Kick-off memo: 1.1 kW underwater thruster

Operators of small inspection vehicles need a reversible, electric, ducted thruster. They dive every working day and do their own repairs aboard ship, so a thruster that needs a workshop ashore costs them dives.

What it must do:
- Give 186 N ahead and 118 N astern, standing still, from 1.1 kW at 150 V DC. The supply wanders 15 percent either way, and the thruster must keep running.
- Work at 850 m in seawater, 86 bar, with silt and sand about.
- Survive a rope that stops the propeller dead at full speed, and run again once cleared.
- Need only rinsing between yearly overhauls.
- Let a technician with hand tools change the propeller, the lead or the electronics. Changing the propeller must not open any dry space.

What it fits:
- Two rubber-lined saddles, each 20 mm wide, grip a round body of 51 mm within a plain length of at least 100 mm.
- The frame leaves 320 mm along the axis, any bend of the lead included, and 175 mm across, lead not counted.
- It weighs at most 3 kg in air.
- The vehicle's socket takes an eight-pin micro circular wet-mate plug, 5 A a pin, on a lead at least 350 mm long. It carries the 150 V, an earth, a 12 V signal supply of 250 mA, and a speed command from -5 to +5 V.
- The vehicle has the fuse, contactor, stop button and sacrificial anodes.

We plan for 350 a year. Our shop has CNC lathes, mills, presses, sheet-metal work and welding. Regular suppliers do castings, forgings, plastic and rubber mouldings, gears, heat treatment, plating, circuit boards and printed parts.

The designer's answer:

I start with the water. The saddles fix a 51 mm body, so the hub will be about 49 mm. With a 121 mm throat the flow has 9,610 mm². For 186 N it must leave at √(186 / (1025 × 0.00961)) = 4.35 m/s, which takes at least ½ × 186 × 4.35 = 405 W. An 80 mm throat would make a handier thruster, but needs 7.6 m/s and 707 W before any loss. I take the 121 mm throat; the nozzle's rim then comes to 155 mm. A propeller of 130 mm pitch at 2,600 r/min advances 5.6 m/s, which leaves 23 percent slip. I allow it 3.5 N m, or 953 W.

**Getting 3.5 N m out of a 51 mm body**

A frameless motor of 44 mm diameter and 42 mm stack gives 0.75 N m at 13,000 r/min. Driving the propeller directly at that torque density would need a stack of 42 × 3.5 / 0.75 = 196 mm, and the thruster would outgrow its 320 mm. One planetary stage takes far less room. With module 0.5 and 18, 27 and 72 teeth it gives 5:1, so 3.75 N m arrive at the carrier and 0.25 N m are left for losses.

The driver's 10 A limit allows 4.6 N m at the propeller, 0.92 N m at the sun. Shared by three planets at 4.5 mm radius, that is 68 N a mesh, or about 66 MPa of tooth bending over 6.9 mm. At the coupling's 7.3 N m it is 105 MPa, where case-hardened teeth bear about 300 MPa even bent both ways. Strength is easy; wear decides for case-hardened sun and planets. The ring gear is broached in ready-tempered steel, so no later hardening distorts it.

**No shaft through the wall**

A shaft seal is the obvious way out of the hull. At 86 bar, though, the sea pushes a 12 mm shaft inward with 8.6 × 113 = 970 N, five times the thrust, and sand works on the seal lip all year. I use a magnetic coupling through a closed can instead, so every seal is static.

Eight magnets on each side are 39 mm long. Between them lie 0.3 mm of air, 1 mm of can wall, 0.5 mm of water and a 0.8 mm stainless liner. I estimate slip at 7.3 N m cold and 6.4 N m at 80 °C, still to be tested; both exceed the driver's 4.6 N m. In a dead stop the rotor brings about 9 J (½ × 1.0e-5 kg m² × 1,361²), while the coupling stores about 3 J before it skips a pole. So it skips, and the gears see no more than the slip torque.

The can is grade 2 titanium. Its wall carries 8.6 × 28.6 / 2 = 123 MPa. Aluminium has about a fourteenth of the resistivity, and the turning field would heat it accordingly. I finish the bore first, while the bar around it is stiff. Titanium galls, so a hard-chromed sleeve makes the running face for the bronze bush in the hub.

The inner magnets reach 54.5 mm beyond their bearing housing. Two 6902 bearings stand 19 mm apart between centres, so play in them counts seven times at the magnets' end, where 0.3 mm is all there is. Hence a light press in the housing and a journal held to h7.

**Where the thrust lands**

The bush only steadies the hub. A ceramic 629 ball bearing in the tail cone takes thrust both ways; I reckon it good for about 370 N. Four disc springs clamp its inner ring against a washer with 385 N, or 290 N with a slack stack. Both exceed 186 N, so the hub does not shift when thrust reverses. The bush's flushing grooves are 0.4 mm deep, so that grit which gets in can pass the 0.5 mm gap behind them. Three vents then fling it out ahead of the bearing.

The propeller is milled from a solid 316 disc. A casting would still need bore and tips turned, and 350 a year do not call for its tooling. A 3 mm pin drives it: at 7.3 N m it carries 380 N, or 54 MPa in shear. A dead stop adds the shock of the magnet holder and its load, to be worked out before release. The outer magnets and their mild steel back iron are potted and welded in under the liner, since seawater would destroy them.

The nozzle is turned acetal. It holds about 0.19 litre, so it weighs 0.27 kg; in 316 it would weigh 1.5 kg and break the mass limit. Its thickest section, near 13 mm, would sink if moulded. Four raked 316 struts carry it. Its 90 N share of thrust, taken by free struts, would put 144 MPa into their 3.8 mm thread necks, the weakest section.

**Keeping 86 bar out and letting a technician in**

The tube is 6061-T6, turned with a collar from which the strut bosses are milled, then hard anodised. Its 3 mm wall sees 78 MPa. A 316 tube would add about 0.4 kg and use up the mass reserve. There is no room for a bolt circle in that wall, and none is needed: the sea presses each end on with 8.6 × 1,590 = 13.7 kN. Radial M4 set screws, six at the can and four at the cap, hold the ends at the surface. All their holes lie on the wet side of the paired 42 × 1.5 O-rings.

The stator is shrunk into the tube with 0.08 mm of interference and sheds its heat straight through the wall. The driver's transistors press through an insulating pad on a flat-topped aluminium carrier, whose round underside is pasted to the bore.

The lead leaves sideways. Leaving along the axis, beyond the cap's wire well, its 18 mm penetrator and a bend of four cable diameters would make 336 mm overall. Two plug pins share each pole, for 10 A. Neoprene is moulded over cap, penetrator and jacket. Inside, coiled slack lets the cap be unplugged clear of the tube.

Motor, bearings, magnets, springs, seals, connectors, the lead with its penetrator and plug, and fasteners are bought. Most of the rest comes off lathe and mill; the gears are hobbed or broached, the nose is moulded, and the circuit boards come from a supplier.

Assembly runs so. Stator and rear end plate go into the warm tube from the rear. Wave spring, rotor and front plate follow from the front. The gearbox is built on the can, and both go in from the rear. Driver and cap go in from the front; hub, struts and nozzle come last.

To change a propeller, the technician takes off the cap nut and washer, draws the hub aft through the throat against the magnets' pull, and undoes three M3 screws. For the electronics he takes out four set screws, the cap's plugs and earth screw, and one long M3 screw, then pulls the motor's two plugs. A new lead comes with its cap.

**Against the memo**

- Thrust, 186 and 118 N: to be tested.
- Power: 150 V × 7.3 A = 1,095 W. Motor output is 1,021 W, which leaves only 74 W for motor and driver losses. That is tight: the bridge takes 6 W, so the motor's loss must be worked out against 68 W before release; to be tested.
- Supply swing: the parts suit 172.5 V, as bridge and capacitor, the lowest rated, bear 250 V. At 127.5 V speed drops about 15 percent, and thrust by more than a quarter. Running there is to be tested.
- Depth: can and tube see 123 and 78 MPa, and yield at about 275 and 240 MPa. Even an endless can would buckle only at 2 × 103,000 / 0.88 × (1 / 27.6)³ = 11 MPa, against 8.6 MPa. The penetrator is rated at 100 bar. The whole thruster is to be tested in a pressure vessel.
- Room: met, 284 of 320 mm long and 155 of 175 mm across.
- Mass: I budgeted 2.3 kg, and the pieces add up to about 2.6 kg. That overruns my budget but meets 3 kg; to be weighed.
- Saddles: met, with 122 mm between the set screws' holes for the 100 mm asked. One should sit each side of the motor, to keep its cooling wall clear. They will cover part of the labels, which must move.
- Lead: met, about 440 mm with its plug, against 350 mm. Four of the eight pins carry the 150 V, and one each earth, 12 V, command and signal ground. The 12 V draw is budgeted at 210 mA; to be tested.
- Rope and sand: to be tested.
- Yearly overhaul: no seal slides, but the lives of bush and tail bearing are to be tested.
- Repairs aboard: propeller, lead and electronics come off with hand tools, and the propeller opens no dry space. Drawing the hub off its magnets and the cap off its seals by hand is to be tested.
- 350 a year: the processes suit it; not costed.

Some weak spots stay open. A burnt stator means a new tube assembly, since it is shrunk in; the operators must say whether a spare aboard will do. The hub's bush needs water, so there is no running on deck; we must ask if they need any. The thruster has no anode, and a scratch in the anodising relies on the vehicle's; are those bonded to the earth wire? The nozzle's rear edge is only 2.3 mm thick and will suffer from knocks, so it must be thickened.

design.py (build123d, millimetres) builds the pieces and their assembly, and ends with product, the parts list, where each made piece names the folder of its shop programs. Its other words: bodies: what moves as one, the first standing still; joins: how the copies of a body hold; joints: a tree, each at 0 in the pose drawn; flexible: thin and springy; couples: gears, screws, belts and cables; cables: drawn only; order: each copy with the way it comes from, and how far; show: about six seconds of the product at work; stands: false if it is held, hung or bolted down; mounted: what a wall, door or bench holds; planet: wheels on a carrier; part_of: the larger machine; in_place: wound, tied or threaded where it sits; yearly: how many are made in a year; spec: the ratings, loads, sizes and flows of such a product; drives: what moves each axis; tolerances: datums, sizes and fits that matter, by piece. Part 1 of 2:

FILE: design.py
"""Ducted underwater thruster, 1.1 kW: driver, brushless motor and 5:1 planetary stage in a sealed tube
and a magnetic coupling through a closed can to a three-bladed propeller in a nozzle.

Stations (_Z) run along the axis from the tube's rear face toward the nose. The cable leaves toward +Y."""

import math

from build123d import *


DIP, ROLL, AXIS_HEIGHT = 16.4, 13.5, 68.95

# ---- Fits, on the diameter: play, then interference
CLOSE, SLIP, LOOSE, COATED, GLUE = 0.03, 0.05, 0.1, 0.15, 0.1
K5, LIGHT_PRESS, PIN_PRESS, ROTOR_PRESS, PRESS = 0.004, 0.01, 0.02, 0.025, 0.08
EDGE, LEAD_IN, DRILL_POINT = 0.3, 0.5, 118

# ---- Tube and strut bosses
TUBE_D, TUBE_L = 51, 146.5
SEAL_BORE, MOUTH_BORE, RAMP, RAMP_GAP = 45, 46, 20, 0.3  # the O-rings pass the set screws' holes untouched, and a ramp squeezes them beyond
REAR_MOUTH, FRONT_MOUTH = 19.7, 6.2
WINDING_ROOM, RIB_BORE, RIB_L = 42, 36, 6
STRUTS, RAKE, STRUT_D, STRUT_L = 4, 35, 7, 42
BOSS_D, BOSS_R, BOSS_Z, BOSS_BLEND = 7.5, 32.6, 2.2, 2
STUD_D, STUD_L, STUD_NECK, BOSS_HOLE = 5, 6.5, (3.8, 1.4), 9
STRUT_HOLE = 11
THREAD_ROOM = 0.1  # the tube's wet threads are tapped so much over size, and the anodising closes them to 6H
SET_D, SET_L, POCKET_D = 4, 5, 4.2
REAR_SET_Z, REAR_SET_R, REAR_SET_ANGLES = 17, 25.9, range(15, 360, 60)
FRONT_SET_Z, FRONT_SET_R = 143, 25.9
FRONT_SET_ANGLES = (55, 135, 225, 315)  # the first stands 10 degrees out of step, so that the cap fits one way only
CORD, SEAL_ID, GROOVE_D, GROOVE_W = 1.5, 42, 42.6, 2  # O-ring 42 x 1.5, squeezed 20 %

# ---- Nozzle: a foil section, corner by corner (diameter, station, radius)
INLET_Z, OUTLET_Z, THROAT_D, OUTLET_D, NOZZLE_D = -14.5, -71, 121, 127, 155
NOZZLE_CREST, NOZZLE_WAIST_Z, LIP_R = (147, -36, 150), -64, 3
DIFFUSER_Z, DIFFUSER_D, BELL_R = -52, 122.4, 22
NOZZLE_SCREW, NOZZLE_GRIP, NOZZLE_CBORE = (4, 12), 6, 9

# ---- Barrier can
CAN_FLANGE = 4
CAN_SPIGOT, CAN_SOCKET_D, CAN_FLOOR_Z, CAN_GROOVES = 31.5, 35, -0.5, (22.5, 25.5)
JOURNAL_D, JOURNAL_L, JOURNAL_PLAY = 32, 9.6, 0.2  # pressing the bush and plating the sleeve take half of the play; the sleeve ends 0.8 short of the liner
CAN_D, CAN_BORE, CAN_END_Z, CAN_END, CAN_CORNER = 28.6, 26.6, -61, 5, 1.2
STEM_D, STEM_END_Z, STEM_LEAD, STEM_HOLE = 12, -84, 1.5, 10.5
NUT_Z, TAIL_STUD, NUT_THREAD = -101.5, (4, 30), 4.3

# ---- Propeller and its hub
COLLAR_D, COLLAR_Z, BAND_Z, HUB_Z, HUB_D = 53, -4.7, -25, -30.5, 49
HUB_L, HUB_WEB, HUB_EYE = 35.5, 3, 33
BLADES, FIRST_BLADE, BLADE_Z, ROOT_BLEND = 3, 65, -34, 3
PROP_D, PITCH = 119.6, 130
# Blade sections: distance from the axis, leading and trailing edge in degrees off the blade's centre line, thickness
BLADE_ROWS = [(18, -35, 20, 3.6), (29, -31, 22, 3), (40, -25, 24, 2.5), (51, -18, 26, 2), (62, -11, 28, 1.5)]
BLADE_CAMBER, BLADE_FULLNESS = 0.3, 0.6
HOLDER_D, HOLDER_Z, HOLDER_BORE, IRON_BORE = 44, -6, 42, 37
BUSH_FLANGE_D, BUSH_FLANGE, BUSH_L, FLUSH_GROOVES, FLUSH_W, FLUSH_DEPTH = 40, 1, 8, 4, 3, 0.4  # what the grooves let in passes the 0.5 gap behind them
LINER_D, LINER_BORE, LINER_CUP = 31.2, 29.6, (37, 8.4)
HUB_SCREWS, HUB_PCD, HUB_SCREW, HUB_HOLE = 3, 38.5, (3, 12), 6
FIRST_HUB_SCREW, DRIVE_PIN, DRIVE_PIN_ANGLE = 90, (3, 8), 30
TAIL_TIP, TAIL_KNEE, TAIL_SPIGOT, TAIL_FLOOR, TAIL_NOTCH = (24, -89), (6, 4), 2.5, 5, 6.5
TAIL_ROOM, TAIL_RELIEF, TAIL_EYE, TAIL_VENT = (30, 4), (21, 2), 12.6, (2.5, 2.2)  # vent: diameter, distance behind the propeller
TAIL_BEARING = (9, 26, 8, 14.4)  # 629, which bears 370 N along its axis in ceramic: bore, outside, width, inner ring
CIRCLIP_GROOVE, CIRCLIP = (27.2, 1.3), (1.2, 2.8, 4.5)  # DIN 472 26 x 1.2: groove and its width; thickness, back and lugs
STEM_WASHER, SPRING_SEAT = (4.2, 12, 6, 7.5), (9.1, 14, 2.5)  # washer: bore, outside and its length, outside at the nut
DISC_SPRINGS, DISC_SPRING = 4, (9.2, 18, 0.7, 0.95)  # DIN 2093 B 18: bore, outside, thickness, height at 385 N; 290 N if the stack is 0.3 slack

# ---- Magnetic coupling: four pole pairs, slips near 7.3 N m cold and 6.4 at 80 C
POLES, MAGNET_ARC, MAGNET_L, MAGNET_Z = 8, 43, 39, -54.5
SUPPORT_D, INNER_MAGNET_D, SUPPORT_COLLAR, SUPPORT_BORE = 20, 26, (23, 2), 15.8

# ---- Planetary stage, 5:1
MODULE, SUN_TEETH, PLANET_TEETH, PLANETS, BACKLASH, TOOTH_LEAD = 0.5, 18, 27, 3, 0.04, 0.6
RING_W, HOUSING_FLANGE, HOUSING_RIB, HOUSING_RECESS = 8, 1.5, 25, 32.5  # the recess clears the planets' thrust washers
CARRIER_BEARING, SPACER_L, ABUTMENT_D = (15, 28, 7, 19.2), 12, 18.5  # 6902
CARRIER_SEAT = CARRIER_BEARING[1] - LIGHT_PRESS  # 28 M7: the warm housing still holds the overhung magnets clear of the can
CARRIER_D, CARRIER_FLANGE, CARRIER_RING, CARRIER_RING_BORE = 30, 5.5, 2.5, 13
POST_BORE, PLANET_ROOM = 22, 15.5
STUB_D, STUB_L, KEY, KEY_SEAT, KEY_Z, KEYWAY_R = 12, 19.5, (4, 14), 2.5, -10, 7.8  # DIN 6885 key
END_SCREW, END_WASHER, END_HOLE = (5, 12), (5.3, 15, 3), 15
PLANET_PIN, NEEDLE_D, SHIM = (4, 16), 7, (4.1, 9, 0.5)
PLANET_BORE, PIN_POSITION = 7.02, 0.012  # the bore leaves the needles play on an m6 pin; the zone of the pins' holes in carrier and ring
RING_PCD, DOWEL, DOWEL_ANGLES, DOWEL_HOLE = 41, (2, 12), range(0, 360, 120), 3.2
RING_SCREW, RING_SCREW_ANGLES, RING_SCREW_HOLE = (2, 12), range(60, 360, 120), 4

# ---- Motor
STATOR_D, STATOR_BORE, STATOR_Z, STACK_L, WINDING = 44, 24.6, 54, 42, (26, 39, 5)  # the taped end windings stand 1.5 off all metal
ROTOR_D, ROTOR_L, SHAFT_D, SHAFT_COLLAR, SUN_NECK = 23.6, 47.5, 12, (15, 1), 7.6
MOTOR_BEARING, BEARING_STOP, WAVE_SPRING = (10, 19, 5, 12.9), 16.5, (15.5, 18.6, 0.8)  # 6800
REAR_PLATE_Z, REAR_WEB, REAR_BEARING_Z, REAR_BOSS_D = 44.5, 3, 47, 23
REAR_SEAT = 19.02  # 19 F7: the shrink fit and the sea close it, and the 6800 still slides on its spring
FRONT_PLATE_Z, FRONT_PLATE_L, FRONT_SEAT, FRONT_RELIEF, WIRE_FLAT = 105, 7, 4, (26, 0.8), 11
PLATE_SCREW, PLATE_PCD, PLATE_ANGLES = (2.5, 8), 40.2, (15, 195)
HALL_D, HALL_BORE, HALL_T, HALL_NOTCH = 35.4, 19.6, 1, (-3, 12.5)
HALL_SCREW, HALL_HOLES = (2, 5), [(-15.2, 0), (15.2, 0)]

# ---- Driver
TRAY_SCREW, TRAY_SCREW_AT, TRAY_SLOT = (3, 40), (0, -15.2), (7, 4)
TRAY_DOWEL, TRAY_DOWEL_AT = (2, 8), (7, -14)
TRAY_NOSE_D, TRAY_FLOOR, POCKET_CORNER = 36.4, -8.6, 3.5
CREEPAGE = 1.5  # from the driver's live copper to the hull's metal, under varnish; twice that to the signal wiring
BOARD_Z, BOARD_L, BOARD_W, BOARD_T, BOARD_CORNER, BOARD_HOLE = 132, 38, 32, 1.6, 1, 2.2
CONTROL_NOTCH = (6, 12)  # for the phase plug: depth, width
BOARD_HOLES = [(u, v) for u in (-16, 16) for v in (-12.5, 12.5)]  # along, across
FET_HEIGHT, LOW_SIDE, HIGH_SIDE, FET_ROWS = 0.7, -7.9, 3, (7.6, 0, -7.6)  # DirectFET L8 cans under the power board
PAD = (22, 24, 1)  # the cans squeeze it to 0.8
BULK, BULK_AT, BULK_LEAD, BULK_LEADS_AT = (12.5, 20), -12, (0.6, 0.8, 5), 10.1  # lying capacitor; its leads: wire, hole, pitch
# Pockets under the power board, which leave it four lands at its corners: from, to, width, depth
TRAY_POCKETS = [(-24, 24, 20.4, CREEPAGE), (-13.7, 13.7, 50, CREEPAGE), (-24, -13.4, 17, 3.5), (8.5, 24, 20, 3.5)]
STANDOFF, BOARD_SCREW = (2, 4, 14, 5), (2, 4)  # standoff: thread, across flats, length, stud
BUS_VOLTS, BUS_AMPS, SIGNAL_VOLTS = 150, 7.3, 12

# ---- Sockets, each on its board
POWER_PITCH, PHASE_AT, BUS_AT, BUS_PEG, BUS_MOUTH = 3, (-16, 0), (12.4, 0), (4.32, 3), 9  # Micro-Fit 3.0
STACK_AT, SIGNAL_AT, HALL_IN_AT, HALL_OUT_AT = (-7.6, -11.3), (13.5, 0), (-7.5, 10.5), (3.5, 13.3)  # 1.27 header, JST GH, JST SH
SIGNAL_MOUTH, HALL_SHIFT, SOCKET_WALL, LATCH = 2.5, 0.45, 0.6, (0.5, 3)  # latch: barb, distance from the mouth
# Each mated pair: the socket's width, depth and length, then the plug's width and what stands out of it
PHASE_PAIR, BUS_PAIR, SIGNAL_PAIR, HALL_PAIR = (12.7, 4.4, 9.9, 9.9, 7.2), (9.7, 4.4, 9.9, 6.9, 7.4), (7, 4.2, 4.1, 5, 2.5), (7, 2.9, 4.3, 7, 2)
POWER_WIRE, SIGNAL_WIRE, HALL_WIRE, SIGNAL_PITCH, HALL_PITCH = 1.6, 0.8, 0.7, 1.25, 1
PHASE_BIGHT, HALL_BIGHT, LOOP_R = (14.6, 136), (16.7, 140), 5  # the wires' slack over the control board: height, station

# ---- End cap, nose and lead
CAP_FLANGE, NOSE_L, NOSE_D, NOSE_TIP_D, NOSE_R, NOSE_BEAD, FLASH = 5, 23, 50.4, 41.2, 2.5, (51.2, 0.8), (0.4, 0.12)
CAP_SPIGOT, CAP_BORE, CAP_GROOVES = 16.5, 37, (-9.5, -13)
CORE, CAP_WELL_D, CAP_END = (45, 38.5, 20), 26, 4
BOOT_Z, BOOT, BOOT_TIP, BOOT_BLEND = 161.5, (16.5, 42), (13.5, 46, 57), 2
PORT_D, PORT_Y, PORT_L, PORT_FLAT_Z = 10, 19, 6, 153  # M10 x 1
GLAND_BODY, GLAND_HEX, GLAND_TAIL, GLAND_RECESS = (15, 3.5), (12, 8), (11.5, 18), (13.8, 1.15)
EARTH_SCREW, EARTH_ANGLE, LUG = (2.5, 5), 137, (4.5, 0.6, 3, 4.6, 8)  # lug: eye, thickness, barrel, its distance and its height
CABLE_D = 9.2
PLUG_D, PLUG_L, PLUG_NECK = 15.5, 20, (12, 27, 54)  # micro circular wet-mate, 8 pins
PIN_D, PIN_L, PIN_SHEATH, PIN_PCD, PIN_KEY = 1.9, 12.5, (2.8, 7), 10.4, 2
PIN_CUP = 2.6, 4, 9  # the solder cup, moulded into the body
SLEEVE_D, SLEEVE_L, SLEEVE_BORE, SLEEVE_EYE, SLEEVE_RIBS, SLEEVE_GRIP = 22, 33, 18.5, 12.5, 14, 12
SLEEVE_THREAD = (19.7, 1.3, 6)
PLUG_AT, PLUG_HEADING, SLEEVE_AT, SLEEVE_HEADING = (31.5, -103, 7.75), 111, (18, -59, 11), 109
LABEL_T, LABEL_ARC, LABEL_ANGLE, LABELS = 0.15, 60, 134, [(24.5, 35), (60.5, 40), (101.2, 30)]

# ---- Sizes that follow
RING_TEETH = SUN_TEETH + 2 * PLANET_TEETH
RATIO = 1 + RING_TEETH / SUN_TEETH
PLANET_R = MODULE * (SUN_TEETH + PLANET_TEETH) / 2
PLANET_W = RING_W - 2 * SHIM[2] - LOOSE
SUN_D, PLANET_D = (MODULE * (teeth + 2) - SLIP for teeth in (SUN_TEETH, PLANET_TEETH))
RAMP_L = (MOUTH_BORE - SEAL_BORE) / 2 / math.tan(math.radians(RAMP))
PLATE_D = SEAL_BORE - LOOSE
RING_D = SEAL_BORE - COATED
STATOR_SEAT = STATOR_D - PRESS
RING_Z = CAN_SPIGOT + HOUSING_FLANGE
RING_END_Z = RING_Z + RING_W
RIB_Z = FRONT_PLATE_Z + FRONT_SEAT
FRONT_BEARING_Z = FRONT_PLATE_Z + FRONT_RELIEF[1]
TRAY_Z = FRONT_PLATE_Z + FRONT_PLATE_L
TRAY_STEP = TUBE_L - CAP_SPIGOT - LEAD_IN - TRAY_Z
TRAY_L = BOARD_Z + BOARD_L / 2 - TRAY_Z
TRAY_GRIP = TRAY_L - TRAY_SLOT[1]
CONTROL_Y = TRAY_FLOOR + BOARD_T + STANDOFF[2]
NOSE_Z = TUBE_L + CAP_FLANGE
TAIL_Z = HUB_Z - HUB_L
HOLDER_END_Z = TAIL_Z + HUB_WEB
SPRING_Z = STEM_END_Z + TAIL_BEARING[2] + SPRING_SEAT[2]
SHOULDER_Z = SPRING_Z + DISC_SPRINGS * DISC_SPRING[3]
IRON_END_Z = MAGNET_Z + MAGNET_L + LOOSE
CARRIER_SPAN = 2 * CARRIER_BEARING[2] + SPACER_L

UP = (Align.CENTER, Align.CENTER, Align.MIN)
DOWN = (Align.CENTER, Align.CENTER, Align.MAX)
HEADS = {2: (3.8, 1.5), 2.5: (4.5, 2), 3: (5.5, 2.5), 5: (8.5, 4)}  # ISO 4762: head, key
CLEARANCE = {2: 2.2, 2.5: 2.7, 3: 3.4, 4: 4.5}
PITCHES = {2: 0.4, 2.5: 0.45, 3: 0.5, 4: 0.7, 5: 0.8, 10: 1}


def polar(r, angle):
    return r * math.cos(math.radians(angle)), r * math.sin(math.radians(angle))


def half_section(*corners):
    """The sketch of a turned shape, from corners (diameter, z) or (diameter, z, radius)."""
    with BuildSketch(Plane.XZ) as section:
        with BuildLine():
            Polyline(*[(c[0] / 2, c[1]) for c in corners], close=True)
        make_face()
        for d, z, radius in (c for c in corners if len(c) == 3):
            fillet(section.vertices().sort_by_distance((d / 2, z, 0))[0], radius)
    return section.sketch


def rims(part, *places):
    """The round edges about Z at (diameter, z)."""
    circles = part.edges().filter_by(GeomType.CIRCLE)
    return [e for e in circles for d, z in places if abs(2 * e.radius - d) < 1e-3 and (e.arc_center - Vector(0, 0, z)).length < 1e-3]


def drilled(d, depth):
    """The section of a hole from z = 0 down, with the drill's point under its depth."""
    return half_section((0, 0), (d, 0), (d, -depth), (0, -depth - d / 2 / math.tan(math.radians(DRILL_POINT / 2))))


def blind_holes(places, d, depth):
    """Drills the part in hand at each place, against the place's Z."""
    for place in places:
        revolve(place * drilled(d, depth), Axis(place), mode=Mode.SUBTRACT)


def radial(r, angle, z):
    """A place at r from the axis whose Z points outward."""
    return Rot(0, 0, angle) * Pos(r, 0, z) * Rot(0, 90, 0)


def on_circle(d, angles, z=0):
    return [Pos(*polar(d / 2, a), z) for a in angles]


def pocket_depth(top_r):
    """A set screw's pocket in a spigot: the screw's chamfered tip bears in the drill's point."""
    tip_d = SET_D - 0.9
    return MOUTH_BORE / 2 - (top_r - SET_L) - (POCKET_D - tip_d) / 2 / math.tan(math.radians(DRILL_POINT / 2))


def spigot(play, mouth, grooves, length):
    """Corners of a spigot from its flange on: a land for the set screws, a ramp, and the O-ring grooves. The length's sign says which way it points."""
    land, d, way = MOUTH_BORE - play, SEAL_BORE - play, math.copysign(1, length)
    ramp, w = way * (mouth - RAMP_GAP), way * GROOVE_W / 2
    return [(land, 0), (land, ramp), (d, ramp + way * RAMP_L), *(c for z in grooves for c in ((d, z - w), (GROOVE_D, z - w), (GROOVE_D, z + w), (d, z + w))), (d, length)]


def tooth_flank(teeth, radii, thinning):
    """Radius and half angle of a 20 degree involute tooth at each radius."""
    base = MODULE * teeth / 2 * math.cos(math.radians(20))
    involute = lambda r: math.tan(a := math.acos(min(base / r, 1))) - a
    half = (math.pi * MODULE / 2 - thinning) / (MODULE * teeth) + involute(MODULE * teeth / 2)
    return [(r, math.degrees(half - involute(r))) for r in radii]


def gear_outline(teeth, inside=False):
    """A spur gear with a tooth on +X; inside: the room within a ring gear, with a gap on +X."""
    pitch_r, step = MODULE * teeth / 2, 360 / teeth
    root, tip = (pitch_r - MODULE, pitch_r + 1.25 * MODULE) if inside else (pitch_r - 1.25 * MODULE, pitch_r + MODULE - SLIP / 2)
    foot, mid, top = tooth_flank(teeth, (pitch_r - MODULE, pitch_r, tip), -BACKLASH if inside else BACKLASH)
    arcs = []
    for a in (k * step for k in range(teeth)):
        arcs += [[polar(r, a - half) for r, half in (foot, mid, top)], [polar(tip, a + turn) for turn in (-top[1], 0, top[1])],
                 [polar(r, a + half) for r, half in (top, mid, foot)], [polar(foot[0], a + foot[1]), polar(root, a + step / 2), polar(foot[0], a + step - foot[1])]]
    return Face(Wire([Edge.make_three_point_arc(*arc) for arc in arcs]))


def blade_section(x, leading, trailing, thickness):
    """A cambered section with round edges, square to X, whose chord follows the pitch helix."""
    points = []
    for u in (math.radians(k + 90) for k in range(0, 360, 15)):
        s = (1 + math.cos(u)) / 2
        angle = math.radians(leading + s * (trailing - leading))
        chord = Vector(x, x * math.tan(angle), BLADE_Z - HUB_Z - PITCH * s * (trailing - leading) / 360)
        normal = Vector(0, PITCH / (2 * math.pi), x / math.cos(angle) ** 2).normalized()
        points.append(chord + normal * thickness * (math.sin(u) / 2 * (1 + BLADE_FULLNESS * math.cos(u) ** 2) + BLADE_CAMBER * math.sin(u) ** 2))
    return Wire([Edge.make_spline(points, periodic=True, parameters=[float(k) for k in range(len(points) + 1)])])


# Each strut's place: on top of its boss, Z along the strut
STRUT_PLACES = [Rot(0, 0, k * 360 / STRUTS) * Pos(BOSS_R, 0, BOSS_Z) * Rot(0, 90 + RAKE, 0) for k in range(STRUTS)]
HUB_ANGLES = [FIRST_HUB_SCREW + k * 360 / HUB_SCREWS for k in range(HUB_SCREWS)]
PLANET_ANGLES = [k * 360 / PLANETS for k in range(PLANETS)]
PORT = radial(PORT_Y, 90, BOOT_Z)
# The earth lug's eye, on the tube's rib: X along the chord toward the cable's side
EARTH = Pos(*polar(PLATE_PCD / 2, EARTH_ANGLE), RIB_Z) * Rot(0, 0, EARTH_ANGLE - math.degrees(math.asin(LUG[3] / PLATE_PCD)) - 90)
BULK_SPOTS = [(BULK_LEADS_AT, side * BULK_LEAD[2] / 2) for side in (1, -1)]


def board_place(y):
    """A driver board's place: X along the axis, Z toward the cable's side."""
    return Plane((0, y, BOARD_Z), x_dir=(0, 0, 1), z_dir=(0, 1, 0)).location


# ================================================================ Hull


def tube_section():
    """The stator goes in from the rear up to its step; the front end plate is screwed to the rib."""
    step, front, seat = STATOR_Z + STACK_L, TUBE_L - FRONT_MOUTH, REAR_PLATE_Z - 1
    return half_section(
        (MOUTH_BORE, 0), (TUBE_D, 0), (TUBE_D, TUBE_L), (MOUTH_BORE, TUBE_L), (MOUTH_BORE, front), (SEAL_BORE, front - RAMP_L), (SEAL_BORE, RIB_Z),
        (RIB_BORE, RIB_Z), (RIB_BORE, RIB_Z - RIB_L), (WINDING_ROOM, RIB_Z - RIB_L), (WINDING_ROOM, step), (STATOR_SEAT, step), (STATOR_SEAT, REAR_PLATE_Z),
        (SEAL_BORE, seat), (SEAL_BORE, REAR_MOUTH + RAMP_L), (MOUTH_BORE, REAR_MOUTH))


def make_tube():
    run_out, boss_l = 2 * BOSS_BLEND, 2 * BOSS_D
    with BuildPart() as tube:
        with Locations((0, 0, -run_out)):
            Cylinder(TUBE_D / 2, TUBE_L + run_out, align=UP)
        with Locations(*STRUT_PLACES):
            Cylinder(BOSS_D / 2, boss_l, align=DOWN)
        fillet(tube.edges().filter_by(GeomType.BSPLINE), BOSS_BLEND)
        split(bisect_by=Plane.XY)
        Cylinder(TUBE_D / 2 - 1, TUBE_L, align=UP, mode=Mode.SUBTRACT)
        revolve(tube_section(), Axis.Z)
        chamfer(rims(tube, (TUBE_D, TUBE_L)), 0.2)
        chamfer(rims(tube, (MOUTH_BORE, 0), (MOUTH_BORE, TUBE_L), (RIB_BORE, RIB_Z)), EDGE)
        with Locations(*on_circle(PLATE_PCD, (*PLATE_ANGLES, EARTH_ANGLE), RIB_Z)):
            Cylinder(PLATE_SCREW[0] / 2, RIB_L, align=DOWN, mode=Mode.SUBTRACT)
        with Locations(*STRUT_PLACES):
            Cylinder(STUD_D / 2, BOSS_HOLE, align=DOWN, mode=Mode.SUBTRACT)
        for z, angles in ((REAR_SET_Z, REAR_SET_ANGLES), (FRONT_SET_Z, FRONT_SET_ANGLES)):
            with Locations(*[radial(TUBE_D / 2, a, z) for a in angles]):
                Cylinder(SET_D / 2, 2 * SET_L, mode=Mode.SUBTRACT)
    return tube.part


def cap_outside():
    """Spigot, flange and the core that the nose is moulded on; z = 0 meets the tube."""
    return [*spigot(COATED, FRONT_MOUTH, CAP_GROOVES, -CAP_SPIGOT)[::-1], (TUBE_D, 0), (TUBE_D, CAP_FLANGE),
            (CORE[0], CAP_FLANGE), (CORE[1], CAP_FLANGE + CORE[2], 1), (0, CAP_FLANGE + CORE[2])]


def cap_port_flat():
    return Pos(0, PORT_Y, PORT_FLAT_Z - TUBE_L) * Box(TUBE_D, TUBE_D, TUBE_D, align=(Align.CENTER, Align.MIN, Align.MIN), mode=Mode.PRIVATE)


def make_end_cap():
    floor = CAP_FLANGE + CORE[2] - CAP_END
    flat = cap_port_flat()
    with BuildPart() as cap:
        revolve(half_section(*cap_outside(), (0, floor), (CAP_WELL_D, floor, 0.5), (CAP_WELL_D, CAP_FLANGE), (CAP_BORE, CAP_FLANGE, 0.5), (CAP_BORE, -CAP_SPIGOT)), Axis.Z)
        chamfer(rims(cap, (SEAL_BORE - COATED, -CAP_SPIGOT), (CAP_BORE, -CAP_SPIGOT), (CAP_WELL_D, CAP_FLANGE)), LEAD_IN)
        chamfer(rims(cap, (TUBE_D, 0)), 0.2)
        add(flat, mode=Mode.SUBTRACT)
        with Locations(Pos(0, 0, -TUBE_L) * PORT):
            Cylinder(PORT_D / 2, PORT_Y - PORT_D / 2, align=DOWN, mode=Mode.SUBTRACT)
        blind_holes([radial(MOUTH_BORE / 2, a, FRONT_SET_Z - TUBE_L) for a in FRONT_SET_ANGLES], POCKET_D, pocket_depth(FRONT_SET_R))
    return cap.part


def nose_skin():
    """The outside of nose and boot, with the lines that the mould leaves; z = 0 meets the cap's flange."""
    boot, (bead_d, bead), (line, proud) = radial(0, 90, BOOT_Z - NOSE_Z), NOSE_BEAD, FLASH
    flank = lambda z: NOSE_D + (NOSE_TIP_D - NOSE_D) * z / NOSE_L
    band = NOSE_L - NOSE_R - 2 * line
    with BuildPart() as skin:
        revolve(half_section((0, 0), (NOSE_D + 2 * proud, 0), (NOSE_TIP_D + 2 * proud, NOSE_L + proud, NOSE_R), (0, NOSE_L + proud)), Axis.Z)
        Box(line, 2 * NOSE_D, 3 * NOSE_L, mode=Mode.INTERSECT)
        revolve(half_section((0, 0), (bead_d, 0), (bead_d, bead), (flank(2 * bead), 2 * bead), (flank(band), band), (flank(band) + 4 * proud, band + line),
                             (flank(band + 2 * line), band + 2 * line), (NOSE_TIP_D, NOSE_L, NOSE_R), (0, NOSE_L)), Axis.Z)
        revolve(boot * half_section((0, 0), (BOOT[0], 0), (BOOT[0], BOOT[1], BOOT_BLEND), (BOOT_TIP[0], BOOT_TIP[1], BOOT_BLEND),
                                    (BOOT_TIP[0], BOOT_TIP[2], 1), (0, BOOT_TIP[2])), Axis(boot))
    return skin.part


def cap_envelope():
    """The cap without its hollows, where it stands under the nose."""
    with BuildPart() as core:
        revolve(half_section((0, -CAP_SPIGOT), *cap_outside()), Axis.Z)
    return Pos(0, 0, -CAP_FLANGE) * (core.part - cap_port_flat())


def make_nose():
    """Neoprene, moulded over the cap's core and the penetrator, and on to the cable's jacket."""
    skin, filled, gland = nose_skin(), cap_envelope(), Pos(0, 0, -NOSE_Z) * PORT
    with BuildPart() as nose:
        add(skin)
        add(filled, mode=Mode.SUBTRACT)
        with Locations(gland):
            for d, length in (GLAND_BODY, GLAND_TAIL, (CABLE_D, BOOT_TIP[2])):
                Cylinder(d / 2, length, align=UP, mode=Mode.SUBTRACT)
        extrude(gland * hex_socket(0, GLAND_HEX[0], 0), GLAND_HEX[1], mode=Mode.SUBTRACT)
    return nose.part


def make_barrier_can():
    """Only its flange seats on the tube. The gearbox is screwed to its spigot, and its stem carries the disc springs and the tail bearing."""
    seat, floor = TAIL_BEARING[0] - CLOSE / 2, CAN_END_Z + CAN_END
    with BuildPart() as can:
        revolve(half_section(
            (0, STEM_END_Z), (seat, STEM_END_Z), (seat, SHOULDER_Z), (STEM_D, SHOULDER_Z), (STEM_D, CAN_END_Z, 2), (CAN_D, CAN_END_Z, 2), (CAN_D, -CAN_FLANGE, 0.5),
            (TUBE_D, -CAN_FLANGE), (TUBE_D, 0), *spigot(LOOSE, REAR_MOUTH, CAN_GROOVES, CAN_SPIGOT), (CAN_SOCKET_D, CAN_SPIGOT), (CAN_SOCKET_D, CAN_FLOOR_Z),
            (CAN_BORE, CAN_FLOOR_Z), (CAN_BORE, floor, CAN_CORNER), (0, floor)), Axis.Z)
        chamfer(rims(can, (seat, STEM_END_Z)), STEM_LEAD)
        chamfer(rims(can, (CAN_SOCKET_D, CAN_SPIGOT), (CAN_BORE, CAN_FLOOR_Z)), LEAD_IN)
        chamfer(rims(can, (PLATE_D, CAN_SPIGOT), (STEM_D, SHOULDER_Z)), EDGE)
        blind_holes([Pos(0, 0, STEM_END_Z) * Rot(180, 0, 0)], TAIL_STUD[0], STEM_HOLE)
        blind_holes([radial(MOUTH_BORE / 2, a, REAR_SET_Z) for a in REAR_SET_ANGLES], POCKET_D, pocket_depth(REAR_SET_R))
        blind_holes(on_circle(RING_PCD, DOWEL_ANGLES, CAN_SPIGOT), DOWEL[0] + CLOSE, DOWEL_HOLE)
        blind_holes(on_circle(RING_PCD, RING_SCREW_ANGLES, CAN_SPIGOT), RING_SCREW[0], RING_SCREW_HOLE)
    return can.part


def make_journal_sleeve():
    """A hard-chromed running face for the wet bush, since titanium galls; z = 0 is its rear end."""
    bore, outside = CAN_D + SLIP, JOURNAL_D - JOURNAL_PLAY
    with BuildPart() as sleeve:
        Cylinder(outside / 2, JOURNAL_L, align=UP)
        Hole(bore / 2)
        chamfer(rims(sleeve, (outside, 0), (bore, JOURNAL_L)), LEAD_IN)
    return sleeve.part


# ================================================================ Nozzle


def nozzle_section():
    """The bell mouth is square to the struts, which butt on it."""
    seat = (STRUT_PLACES[0] * Pos(0, 0, STRUT_L + SLIP)).position
    slope = math.tan(math.radians(RAKE))
    return half_section(
        (DIFFUSER_D, OUTLET_Z, 1), (OUTLET_D, OUTLET_Z, 1), (OUTLET_D, NOZZLE_WAIST_Z, 8), NOZZLE_CREST, (NOZZLE_D, INLET_Z, LIP_R),
        (2 * (seat.X + (INLET_Z - seat.Z) * slope), INLET_Z, LIP_R), (THROAT_D, seat.Z - (seat.X - THROAT_D / 2) / slope, BELL_R), (THROAT_D, DIFFUSER_Z, 100))


def make_nozzle():
    with BuildPart() as nozzle:
        revolve(nozzle_section(), Axis.Z)
        with Locations(*[place * Pos(0, 0, STRUT_L + NOZZLE_GRIP) for place in STRUT_PLACES]):
            Cylinder(NOZZLE_CBORE / 2, 2 * NOZZLE_GRIP, align=UP, mode=Mode.SUBTRACT)
            Cylinder(CLEARANCE[NOZZLE_SCREW[0]] / 2, 2 * NOZZLE_GRIP, align=DOWN, mode=Mode.SUBTRACT)
    return nozzle.part


def make_strut():
    neck_d, neck_l = STUD_NECK
    with BuildPart() as strut:
        revolve(half_section((0, -STUD_L), (STUD_D, -STUD_L), (STUD_D, -neck_l), (neck_d, -neck_l), (neck_d, 0), (STRUT_D, 0), (STRUT_D, STRUT_L), (0, STRUT_L)), Axis.Z)
        chamfer(rims(strut, (STUD_D, -STUD_L)), LEAD_IN)
        chamfer(rims(strut, (STRUT_D, STRUT_L)), EDGE)
        blind_holes([Pos(0, 0, STRUT_L)], NOZZLE_SCREW[0], STRUT_HOLE)
    return strut.part


# ================================================================ Propeller


def make_propeller():
    """One piece, a dry slip fit on the magnet holder: a pin drives it, and three screws free it. z = 0 is the hub's front face."""
    blade = Solid.make_loft([blade_section(*row) for row in BLADE_ROWS])
    with BuildPart() as propeller:
        Cylinder(HUB_D / 2, HUB_L, align=DOWN)
        with PolarLocations(0, BLADES, start_angle=FIRST_BLADE):
            add(blade)
        Cylinder(PROP_D / 2, 3 * HUB_L, mode=Mode.INTERSECT)
        fillet([e for e in propeller.edges().filter_by(GeomType.BSPLINE) if abs(math.hypot((e @ 0.5).X, (e @ 0.5).Y) - HUB_D / 2) < 0.01], ROOT_BLEND)
        Cylinder(HOLDER_D / 2, HUB_L - HUB_WEB, align=DOWN, mode=Mode.SUBTRACT)
        Hole(HUB_EYE / 2)
        chamfer(rims(propeller, (HOLDER_D, 0), (HUB_EYE, -HUB_L)), EDGE)
        with Locations(*on_circle(HUB_PCD, HUB_ANGLES, HUB_WEB - HUB_L)):
            Cylinder(CLEARANCE[HUB_SCREW[0]] / 2, HUB_WEB, align=DOWN, mode=Mode.SUBTRACT)
        with Locations(*on_circle(HUB_PCD, [DRIVE_PIN_ANGLE], HUB_WEB - HUB_L)):
            Cylinder((DRIVE_PIN[0] + LOOSE) / 2, HUB_WEB, align=DOWN, mode=Mode.SUBTRACT)
    return propeller.part


def make_magnet_holder():
    """The outer magnets' shell, knurled under the collar. Its end seats on the propeller's web; z = 0 is the propeller's front face."""
    front, band, lip, end = (z - HUB_Z for z in (HOLDER_Z, BAND_Z, MAGNET_Z, HOLDER_END_Z))
    pilot, seat = HOLDER_D - SLIP, HOLDER_D + LOOSE
    with BuildPart() as holder:
        revolve(half_section((HOLDER_BORE, front), (seat, front), (seat, band), (HUB_D, band), (HUB_D, LOOSE), (pilot, LOOSE), (pilot, end),
                             (LINER_D, end), (LINER_D, lip), (HOLDER_BORE, lip)), Axis.Z)
        chamfer(rims(holder, (seat, front), (pilot, end), (HUB_D, LOOSE), (LINER_D, lip)), EDGE)
        blind_holes([place * Rot(180, 0, 0) for place in on_circle(HUB_PCD, HUB_ANGLES, end)], HUB_SCREW[0], HUB_HOLE)
        blind_holes([place * Rot(180, 0, 0) for place in on_circle(HUB_PCD, [DRIVE_PIN_ANGLE], end)], DRIVE_PIN[0], HUB_HOLE)
    return holder.part


def make_back_iron():
    """Closes the outer magnets' field, and lies dry with them."""
    return ring(IRON_BORE, HOLDER_BORE - GLUE, MAGNET_L, EDGE)


def make_magnet_liner():
    """Laser-welded to the holder at both end faces, it cans the potted magnets. Its cup seats the bush; z = 0 is its front face."""
    end, back, wall, rim, (cup_d, cup) = HOLDER_END_Z - HOLDER_Z, IRON_END_Z - HOLDER_Z, LINER_D - CLOSE, HOLDER_BORE - CLOSE, LINER_CUP
    with BuildPart() as liner:
        revolve(half_section((LINER_BORE, end), (wall, end), (wall, back), (rim, back), (rim, 0), (cup_d, 0), (cup_d, -cup), (LINER_BORE, -cup)), Axis.Z)
        chamfer(rims(liner, (rim, back), (cup_d, 0), (LINER_BORE, -cup)), EDGE)
    return liner.part


def make_wet_bush():
    """Water-lubricated journal bearing; its grooves flush the hub, and its flange only stops the press. z = 0 meets the liner."""
    face, seat = BUSH_FLANGE, LINER_CUP[0] + PRESS
    with BuildPart() as bush:
        revolve(half_section((JOURNAL_D, -BUSH_L), (seat, -BUSH_L), (seat, 0), (BUSH_FLANGE_D, 0), (BUSH_FLANGE_D, face), (JOURNAL_D, face)), Axis.Z)
        chamfer(rims(bush, (seat, -BUSH_L), (JOURNAL_D, face)), LEAD_IN)
        with PolarLocations(JOURNAL_D / 2 + FLUSH_DEPTH - FLUSH_W / 2, FLUSH_GROOVES):
            Cylinder(FLUSH_W / 2, 3 * BUSH_L, mode=Mode.SUBTRACT)
    return bush.part


def make_hub_collar():
    length = COLLAR_Z - BAND_Z
    with BuildPart() as collar:
        revolve(half_section((HOLDER_D, 0), (COLLAR_D, 0), (COLLAR_D, length / 2, 50), (TUBE_D, length), (HOLDER_D, length)), Axis.Z)
        chamfer(rims(collar, (COLLAR_D, 0), (HOLDER_D, 0)), LEAD_IN)
    return collar.part


def make_tail_cone():
    """Carries the bearing that takes all thrust: ahead through the shoulder, astern through the circlip.
    The hub's water and its sand are flung out through the vents, ahead of the bearing. z = 0 meets the propeller."""
    tip, shoulder, seat, (groove_d, groove_w) = TAIL_TIP[1] - TAIL_Z, STEM_END_Z - TAIL_Z, TAIL_BEARING[1] - LIGHT_PRESS, CIRCLIP_GROOVE
    pilot, (room_d, room_l), (relief_d, relief), (vent_d, vent) = HUB_EYE - SLIP, TAIL_ROOM, TAIL_RELIEF, TAIL_VENT
    with BuildPart() as cone:
        revolve(half_section((room_d, TAIL_SPIGOT), (pilot, TAIL_SPIGOT), (pilot, 0), (HUB_D, 0), (HUB_D, -TAIL_KNEE[0], TAIL_KNEE[1]), (TAIL_TIP[0], tip, 2),
                             (TAIL_EYE, tip), (TAIL_EYE, shoulder - relief), (relief_d, shoulder - relief), (relief_d, shoulder), (seat, shoulder),
                             (seat, (seat - room_d) / 2 - room_l), (room_d, -room_l)), Axis.Z)
        with Locations((0, 0, shoulder + TAIL_BEARING[2])):
            Cylinder(groove_d / 2, groove_w, align=UP, mode=Mode.SUBTRACT)
        chamfer(rims(cone, (pilot, TAIL_SPIGOT)), EDGE)
        with BuildSketch(Plane.XY.offset(-TAIL_FLOOR)):
            with PolarLocations(HUB_PCD / 2 + TAIL_NOTCH, HUB_SCREWS, start_angle=FIRST_HUB_SCREW):
                SlotCenterToCenter(2 * TAIL_NOTCH, TAIL_NOTCH)
        extrude(amount=tip, mode=Mode.SUBTRACT)
        with Locations(*on_circle(HUB_PCD, HUB_ANGLES, -TAIL_FLOOR)):
            Cylinder(CLEARANCE[HUB_SCREW[0]] / 2, TAIL_FLOOR, align=UP, mode=Mode.SUBTRACT)
        with Locations(*[radial(0, a + 180, -vent) for a in HUB_ANGLES]):
            Cylinder(vent_d / 2, HUB_D, align=UP, mode=Mode.SUBTRACT)
    return cone.part


def make_stem_washer():
    """The nut draws it solid on the stem's end, and the disc springs hold the bearing against it; z = 0 is that face."""
    (bore, outside, land, tip), length = STEM_WASHER, STEM_END_Z - NUT_Z
    with BuildPart() as washer:
        revolve(half_section((bore, 0), (outside, 0), (outside, -land), (tip, -length), (bore, -length)), Axis.Z)
        chamfer(rims(washer, (outside, 0)), EDGE)
    return washer.part


def make_spring_seat():
    """Spreads the disc springs' force over the ceramic ring, and keeps them clear of the circlip."""
    return ring(*SPRING_SEAT, EDGE)


# ================================================================ Reducer


def make_bearing_housing():
    seat, width, body = CARRIER_SEAT, CARRIER_BEARING[2], CAN_SOCKET_D - SLIP
    recess = CARRIER_SPAN + 1
    with BuildPart() as housing:
        revolve(half_section((seat, 0), (body, 0), (body, CAN_SPIGOT), (RING_D, CAN_SPIGOT), (RING_D, RING_Z), (HOUSING_RECESS, RING_Z), (HOUSING_RECESS, recess),
                             (seat, recess), (seat, width + SPACER_L), (HOUSING_RIB, width + SPACER_L), (HOUSING_RIB, width), (seat, width)), Axis.Z)
        chamfer(rims(housing, (body, 0), (seat, 0), (seat, recess)), LEAD_IN)
        with Locations(*on_circle(RING_PCD, DOWEL_ANGLES, RING_Z)):
            Hole((DOWEL[0] + CLOSE) / 2)
        with Locations(*on_circle(RING_PCD, RING_SCREW_ANGLES, RING_Z)):
            Hole(CLEARANCE[RING_SCREW[0]] / 2)
    return housing.part


def make_bearing_spacer():
    return ring(CARRIER_BEARING[0] + LOOSE, ABUTMENT_D, SPACER_L, EDGE)


def make_carrier():
    """Planet carrier and output shaft; z = 0 is the end of its journal."""
    journal, stub, back = CARRIER_BEARING[0], STUB_D - CLOSE, RING_Z - CARRIER_FLANGE
    with BuildPart() as carrier:
        revolve(half_section((0, -STUB_L), (stub, -STUB_L), (stub, LEAD_IN), (journal, LEAD_IN), (journal, CARRIER_SPAN), (ABUTMENT_D, CARRIER_SPAN),
                             (ABUTMENT_D, back), (CARRIER_D, back), (CARRIER_D, RING_Z), (0, RING_Z)), Axis.Z)
        chamfer(rims(carrier, (stub, -STUB_L), (journal, LEAD_IN)), LEAD_IN)
        chamfer(rims(carrier, (CARRIER_D, RING_Z), (CARRIER_D, back)), EDGE)
        with Locations(*on_circle(2 * PLANET_R, PLANET_ANGLES, RING_Z)):
            Hole((PLANET_PIN[0] - PIN_PRESS) / 2, CARRIER_FLANGE)
        blind_holes([Pos(0, 0, -STUB_L) * Rot(180, 0, 0)], END_SCREW[0], END_HOLE)
        with BuildSketch(Plane(radial(STUB_D / 2 - KEY_SEAT, 0, KEY_Z))):
            SlotOverall(KEY[1], KEY[0])
        extrude(amount=KEY[0], mode=Mode.SUBTRACT)
    return carrier.part


def make_carrier_ring():
    """Its three posts seat on the carrier, and so set the planets' end play; z = 0 is the washers' face."""
    with BuildPart() as cheek:
        revolve(half_section((CARRIER_RING_BORE, 0), (POST_BORE, 0), (POST_BORE, -RING_W), (CARRIER_D, -RING_W), (CARRIER_D, CARRIER_RING), (CARRIER_RING_BORE, CARRIER_RING)), Axis.Z)
        chamfer(rims(cheek, (CARRIER_D, CARRIER_RING)), EDGE)
        with Locations(*on_circle(2 * PLANET_R, PLANET_ANGLES)):
            Cylinder(PLANET_ROOM / 2, RING_W, align=DOWN, mode=Mode.SUBTRACT)
            Hole((PLANET_PIN[0] - PIN_PRESS) / 2)
    return cheek.part


def make_magnet_support():
    """The inner magnets' back iron; z = 0 meets the bearing."""
    stop, floor = MAGNET_Z + MAGNET_L, -STUB_L - LEAD_IN
    with BuildPart() as support:
        revolve(half_section((STUB_D, 0), (ABUTMENT_D, 0), (SUPPORT_COLLAR[0], -2 * SUPPORT_COLLAR[1]), (SUPPORT_COLLAR[0], stop), (SUPPORT_D, stop), (SUPPORT_D, MAGNET_Z),
                             (SUPPORT_BORE, MAGNET_Z), (SUPPORT_BORE, floor), (STUB_D, floor)), Axis.Z)
        chamfer(rims(support, (STUB_D, 0), (SUPPORT_D, MAGNET_Z)), EDGE)
        Box(KEYWAY_R, KEY[0], -floor, align=(Align.MIN, Align.CENTER, Align.MAX), mode=Mode.SUBTRACT)
    return support.part


def make_end_washer():
    return ring(*END_WASHER, EDGE)


def make_ring_gear():
    with BuildPart() as gear:
        Cylinder(RING_D / 2, RING_W, align=UP)
        chamfer(rims(gear, (RING_D, 0), (RING_D, RING_W)), 0.2)
        extrude(gear_outline(RING_TEETH, inside=True), RING_W, mode=Mode.SUBTRACT)
        with Locations(*on_circle(RING_PCD, DOWEL_ANGLES)):
            Hole(DOWEL[0] / 2)
        with Locations(*on_circle(RING_PCD, RING_SCREW_ANGLES)):
            Hole(CLEARANCE[RING_SCREW[0]] / 2)
    return gear.part


def tooth_lead(tip_d, z, way):
    """The section that a chamfer takes off the teeth's ends at z, so that they find the mesh; the gear lies that way."""
    return half_section((tip_d - 2 * TOOTH_LEAD, z), (tip_d + 2 * TOOTH_LEAD, z), (tip_d + 2 * TOOTH_LEAD, z + 2 * way * TOOTH_LEAD))


def make_planet():
    with BuildPart() as planet:
        extrude(gear_outline(PLANET_TEETH), PLANET_W)
        for z, way in ((0, 1), (PLANET_W, -1)):
            revolve(tooth_lead(PLANET_D, z, way), Axis.Z, mode=Mode.SUBTRACT)
        Hole(PLANET_BORE / 2)
        chamfer(rims(planet, (PLANET_BORE, 0), (PLANET_BORE, PLANET_W)), EDGE)
    return planet.part


# ================================================================ Motor


def shaft_section(sun_d):
    """z = 0 is the sun's end."""
    sun_z, journal, width = RING_Z + SHIM[2], MOTOR_BEARING[0] + K5, MOTOR_BEARING[2]
    neck, rear, rotor, front = (z - sun_z for z in (RING_END_Z, REAR_BEARING_Z, STATOR_Z, FRONT_BEARING_Z))
    seat, collar = SHAFT_D + ROTOR_PRESS, rotor - SHAFT_COLLAR[1]
    return half_section((0, 0), (sun_d - 2 * TOOTH_LEAD, 0), (sun_d, TOOTH_LEAD), (sun_d, neck), (SUN_NECK, neck), (SUN_NECK, rear), (journal - 2 * EDGE, rear), (journal, rear + EDGE),
                        (journal, rear + width), (SHAFT_D, rear + width), (SHAFT_D, collar), (SHAFT_COLLAR[0], collar), (SHAFT_COLLAR[0], rotor), (seat, rotor), (seat, front - EDGE), (seat - 2 * EDGE, front),
                        (journal, front), (journal, front + width - EDGE), (journal - 2 * EDGE, front + width), (0, front + width))


def make_rotor_shaft():
    with BuildPart() as shaft:
        revolve(shaft_section(SUN_NECK - 1), Axis.Z)
        extrude(gear_outline(SUN_TEETH), RING_W - SHIM[2])
        revolve(tooth_lead(SUN_D, 0, 1), Axis.Z, mode=Mode.SUBTRACT)
    return shaft.part


def rear_plate_section(web):
    seat, width, skirt, bearing_z = REAR_SEAT, MOTOR_BEARING[2], STATOR_Z - REAR_PLATE_Z, REAR_BEARING_Z - REAR_PLATE_Z
    boss, floor = bearing_z + width, bearing_z - WAVE_SPRING[2]
    room = [(WINDING_ROOM, web), (REAR_BOSS_D, web), (REAR_BOSS_D, boss)] if web else [(WINDING_ROOM, boss)]
    return half_section((WAVE_SPRING[0], 0), (STATOR_D, 0), (STATOR_D, skirt - 1), (STATOR_D - 2 * EDGE, skirt), (WINDING_ROOM, skirt), *room,
                        (seat + 2 * LEAD_IN, boss), (seat, boss - LEAD_IN), (seat, floor), (WAVE_SPRING[0], floor))


def make_rear_end_plate():
    """Its skirt seats on the stator's stack, round the end winding. The gearbox stands a millimetre clear of its back, which is z = 0."""
    with BuildPart() as plate:
        revolve(rear_plate_section(REAR_WEB), Axis.Z)
    return plate.part


def make_front_end_plate():
    """A slip fit in the tube's rib: two screws clock and hold it, and it draws out with the Hall board. The wires pass over its flat."""
    (_, seat, width, _), (relief_d, relief) = MOTOR_BEARING, FRONT_RELIEF
    fit = RIB_BORE - CLOSE
    with BuildPart() as plate:
        revolve(half_section((relief_d, 0), (fit, 0), (fit, FRONT_SEAT), (RING_D, FRONT_SEAT), (RING_D, FRONT_PLATE_L), (BEARING_STOP, FRONT_PLATE_L),
                             (BEARING_STOP, relief + width), (seat, relief + width), (seat, relief), (relief_d, relief)), Axis.Z)
        chamfer(rims(plate, (fit, 0), (seat, relief)), LEAD_IN)
        split(bisect_by=Plane.XZ.offset(-WIRE_FLAT))
        with Locations(*on_circle(PLATE_PCD, PLATE_ANGLES)):
            Hole(CLEARANCE[PLATE_SCREW[0]] / 2)
        with Locations(TRAY_SCREW_AT):
            Hole(TRAY_SCREW[0] / 2)
        with Locations(*HALL_HOLES):
            Hole(HALL_SCREW[0] / 2)
        with Locations(TRAY_DOWEL_AT):
            Hole(TRAY_DOWEL[0] / 2)
    return plate.part

# ================================================================ Driver


def tray_section():
    seat = PLATE_D
    return half_section((0, 0), (seat - 2 * LEAD_IN, 0), (seat, LEAD_IN), (seat, TRAY_STEP), (TRAY_NOSE_D, TRAY_STEP), (TRAY_NOSE_D, TRAY_L - LEAD_IN),
                        (TRAY_NOSE_D - 2 * LEAD_IN, TRAY_L), (0, TRAY_L))


def make_board_carrier():
    """The transistors' heat sink, pasted against the bore. With the cap off, one screw frees it with both boards. z = 0 meets the end plate."""
    board = Pos(0, 0, -TRAY_Z) * board_place(TRAY_FLOOR)
    with BuildPart() as tray:
        revolve(tray_section(), Axis.Z)
        split(bisect_by=Plane.XZ.offset(-TRAY_FLOOR))
        for start, end, width, depth in TRAY_POCKETS:
            with BuildSketch(Plane(board)):
                with Locations(((start + end) / 2, 0)):
                    RectangleRounded(end - start, width, POCKET_CORNER)
            extrude(amount=-depth, mode=Mode.SUBTRACT)
        with Locations(*[board * Pos(*hole) for hole in BOARD_HOLES]):
            Cylinder(STANDOFF[0] / 2, BOARD_W, mode=Mode.SUBTRACT)
        with Locations(TRAY_SCREW_AT):
            Cylinder(CLEARANCE[TRAY_SCREW[0]] / 2, TRAY_L, align=UP, mode=Mode.SUBTRACT)
        with Locations((0, 0, TRAY_GRIP)):
            Box(TRAY_SLOT[0], TUBE_D, TRAY_SLOT[1], align=UP, mode=Mode.SUBTRACT)
        blind_holes([Pos(*TRAY_DOWEL_AT) * Rot(180, 0, 0)], TRAY_DOWEL[0] + LOOSE, TRAY_DOWEL[1] / 2 + 1)
    return tray.part


def driver_board(holes=(), notch=None):
    with BuildPart() as board:
        with BuildSketch():
            RectangleRounded(BOARD_L, BOARD_W, BOARD_CORNER)
            with Locations(*BOARD_HOLES):
                Circle(BOARD_HOLE / 2, mode=Mode.SUBTRACT)
            for spot, d in holes:
                with Locations(spot):
                    Circle(d / 2, mode=Mode.SUBTRACT)
            if notch:
                with Locations((-BOARD_L / 2, 0)):
                    RectangleRounded(2 * notch[0], notch[1], BOARD_CORNER, mode=Mode.SUBTRACT)
        extrude(amount=BOARD_T)
    return board.part


def make_power_board():
    return driver_board([((BUS_AT[0] + BUS_PEG[0], BUS_AT[1]), BUS_PEG[1]), *((spot, BULK_LEAD[1]) for spot in BULK_SPOTS)])


def make_control_board():
    return driver_board(notch=CONTROL_NOTCH)


def make_hall_board():
    with BuildPart() as board:
        with BuildSketch():
            Circle(HALL_D / 2)
            Circle(HALL_BORE / 2, mode=Mode.SUBTRACT)
            with Locations(HALL_NOTCH):
                RectangleRounded(HALL_D, HALL_D, BOARD_CORNER, align=(Align.MAX, Align.MIN), mode=Mode.SUBTRACT)
            with Locations(*HALL_HOLES):
                Circle(BOARD_HOLE / 2, mode=Mode.SUBTRACT)
        extrude(amount=HALL_T)
    return board.part


# ================================================================ Bought parts


def ring(bore, outside, length, edge=0):
    with BuildPart() as part:
        Cylinder(outside / 2, length, align=UP)
        Hole(bore / 2)
        if edge:
            chamfer(rims(part, (outside, 0), (outside, length)), edge)
    return part.part


def sector(bore, outside, length, arc):
    with BuildPart() as part:
        revolve(half_section((bore, 0), (outside, 0), (outside, length), (bore, length)), Axis.Z, arc)
    return part.part


def hex_socket(z, key, depth):
    with BuildSketch(Plane.XY.offset(z - depth)) as socket:
        RegularPolygon(key / 2, 6, major_radius=False)
    return socket.sketch


def cap_screw(d, length):
    head, key = HEADS[d]
    with BuildPart() as screw:
        revolve(half_section((0, -length), (d, -length), (d, 0), (head, 0), (head, d), (0, d)), Axis.Z)
        chamfer(rims(screw, (d, -length), (head, d)), d / 10)
        extrude(hex_socket(d, key, d / 2), d, mode=Mode.SUBTRACT)
    return screw.part


def pan_screw(d, length):
    height = 0.78 * d
    with BuildPart() as screw:
        revolve(half_section((0, -length), (d, -length), (d, 0), (2 * d, 0), (2 * d, height, d / 2), (0, height)), Axis.Z)
        chamfer(rims(screw, (d, -length)), d / 10)
        with Locations((0, 0, height)), PolarLocations(0, 2, angular_range=180):
            Box(d, d / 5, d / 2, align=DOWN, mode=Mode.SUBTRACT)
    return screw.part


def set_screw(d, length):
    with BuildPart() as screw:
        Cylinder(d / 2, length, align=DOWN)
        chamfer(rims(screw, (d, -length)), 0.45)
        extrude(hex_socket(0, d / 2, d / 2), d, mode=Mode.SUBTRACT)
    return screw.part


def make_cap_nut():
    flats, hexagon, dome, height, thread = 7, 3.2, 6.5, 8, 4.8  # DIN 1587 M4
    with BuildPart() as nut:
        extrude(hex_socket(0, flats, 0), hexagon)
        revolve(half_section((0, 0), (dome, 0), (dome, height, dome / 2 - LOOSE), (0, height)), Axis.Z)
        Cylinder(TAIL_STUD[0] / 2, thread, align=UP, mode=Mode.SUBTRACT)
    return nut.part


def make_standoff():
    d, flats, length, stud = STANDOFF
    with BuildPart() as standoff:
        extrude(hex_socket(0, flats, 0), length)
        Cylinder(d / 2, stud, align=DOWN)
        with Locations((0, 0, length)):
            Hole(d / 2, stud)
    return standoff.part


def dowel(d, length, oversize=0):
    """oversize: the top of m6, where that alone grips a reamed hole."""
    with BuildPart() as pin:
        Cylinder((d + oversize) / 2, length, align=UP)
        chamfer(pin.edges().filter_by(GeomType.CIRCLE), d / 10)
    return pin.part


def make_key():
    with BuildPart() as key:
        with BuildSketch():
            SlotOverall(KEY[1], KEY[0])
        extrude(amount=KEY[0])
    return key.part


def o_ring(bore):
    with BuildPart() as seal:
        Torus((bore + CORD) / 2, CORD / 2)
    return seal.part


def bearing(bore, outside, width, inner):
    race = lambda d: [(d, width / 4), (d - 1, width / 2), (d, 3 * width / 4)]
    with BuildPart() as inside:
        revolve(half_section((bore, 0), (inner, 0), *race(inner), (inner, width), (bore, width)), Axis.Z)
        chamfer(rims(inside, (bore, 0), (bore, width)), EDGE)
    with BuildPart() as outer:
        revolve(half_section((outside, 0), (inner + SLIP, 0), *race(inner + SLIP), (inner + SLIP, width), (outside, width)), Axis.Z)
        chamfer(rims(outer, (outside, 0), (outside, width)), EDGE)
    return inside.part, outer.part


def make_disc_spring():
    bore, outside, thickness, height = DISC_SPRING
    with BuildPart() as spring:
        revolve(half_section((bore, 0), (outside, height - thickness), (outside, height), (bore, thickness)), Axis.Z)
    return spring.part


def make_circlip():
    """As it sits in its groove."""
    outside, (thickness, back, lug) = CIRCLIP_GROOVE[0] / 2, CIRCLIP
    with BuildPart() as clip:
        with BuildSketch():
            Circle(outside)
            with Locations((0, back / 4)):
                Circle(outside - 0.75 * back, mode=Mode.SUBTRACT)
            with PolarLocations(outside - lug / 2, 2, start_angle=70, angular_range=80):
                Circle(lug / 2 - LOOSE)
                Circle(lug / 4 - LOOSE, mode=Mode.SUBTRACT)
            with Locations((0, outside)):
                Rectangle(lug, outside, mode=Mode.SUBTRACT)
        extrude(amount=thickness)
    return clip.part


def make_earth_lug():
    """A ring terminal bent upright, crimped on the earth core; z = 0 meets the tube's rib."""
    eye, thickness, barrel, reach, height = LUG
    bend, corner = reach - barrel / 2, (Align.MIN, Align.CENTER, Align.MIN)
    with BuildPart() as lug:
        Cylinder(eye / 2, thickness, align=UP)
        Box(bend + thickness, barrel - thickness, thickness, align=corner)
        with Locations((bend, 0)):
            Box(thickness, barrel - thickness, height / 2, align=corner)
        with Locations((reach - LOOSE, 0, height)):
            Cylinder(barrel / 2, height - barrel, align=DOWN)
        Hole(CLEARANCE[EARTH_SCREW[0]] / 2)
    return lug.part


def make_bulk_capacitor():
    """It lies along the board on a bead of silicone, its leads bent down; z = 0 meets the board."""
    (d, length), (lead_d, _, _) = BULK, BULK_LEAD
    with BuildPart() as capacitor:
        with Locations((BULK_AT, 0, d / 2)):
            Cylinder(d / 2, length, rotation=(0, 90, 0), align=UP)
        fillet(capacitor.edges().filter_by(GeomType.CIRCLE), lead_d)
        for u, v in BULK_SPOTS:
            with BuildLine() as lead:
                FilletPolyline((BULK_AT + length, v, d / 2), (u, v, d / 2), (u, v, -BOARD_T - 1), radius=1)
            with BuildSketch(Plane(lead.line @ 0, z_dir=lead.line % 0)):
                Circle(lead_d / 2)
            sweep()
    return capacitor.part


def make_stator():
    bore, outside, head = WINDING
    with BuildPart() as stator:
        revolve(half_section((STATOR_BORE, 0), (bore, 0), (bore, -head, 2), (outside, -head, 2), (outside, 0), (STATOR_D, 0), (STATOR_D, STACK_L), (outside, STACK_L),
                             (outside, STACK_L + head, 2), (bore, STACK_L + head, 2), (bore, STACK_L), (STATOR_BORE, STACK_L)), Axis.Z)
    return stator.part


def make_penetrator():
    """Potted on the lead; z = 0 meets the cap."""
    (body_d, body), (tail_d, tail), (recess_d, recess) = GLAND_BODY, GLAND_TAIL, GLAND_RECESS
    with BuildPart() as gland:
        revolve(half_section((0, -PORT_L), (PORT_D, -PORT_L), (PORT_D, recess), (recess_d, recess), (recess_d, 0), (body_d, 0), (body_d, body),
                             (tail_d, body), (tail_d, tail), (0, tail)), Axis.Z)
        extrude(hex_socket(body, GLAND_HEX[0], 0), GLAND_HEX[1] - body)
    return gland.part


PIN_SPOTS = [(0, PIN_KEY), *[polar(PIN_PCD / 2, 90 + 45 * k) for k in range(1, 8)]]


def make_plug():
    """z = 0 is its face; the lead leaves along +Z."""
    (neck_d, neck_from, neck_to), pin = PLUG_NECK, make_plug_pin()
    with BuildPart() as plug:
        revolve(half_section((0, 0), (PLUG_D, 0, 0.5), (PLUG_D, PLUG_L, 3), (neck_d, neck_from, 3), (CABLE_D + 1, neck_to), (0, neck_to)), Axis.Z)
        with Locations(Rot(0, 0, 30)):  # the mould's parting line
            Box(FLASH[0], PLUG_D + 2 * FLASH[1], PLUG_L - 1, align=UP)
        with Locations(*PIN_SPOTS):
            Cylinder(PIN_SHEATH[0] / 2, PIN_SHEATH[1], align=DOWN)
            add(pin, mode=Mode.SUBTRACT)
    return plug.part


def make_plug_pin():
    cup_d, cup_from, cup_to = PIN_CUP
    with BuildPart() as pin:
        revolve(half_section((0, -PIN_L), (PIN_D, -PIN_L, 0.8), (PIN_D, cup_from), (cup_d, cup_from), (cup_d, cup_to), (0, cup_to)), Axis.Z)
    return pin.part
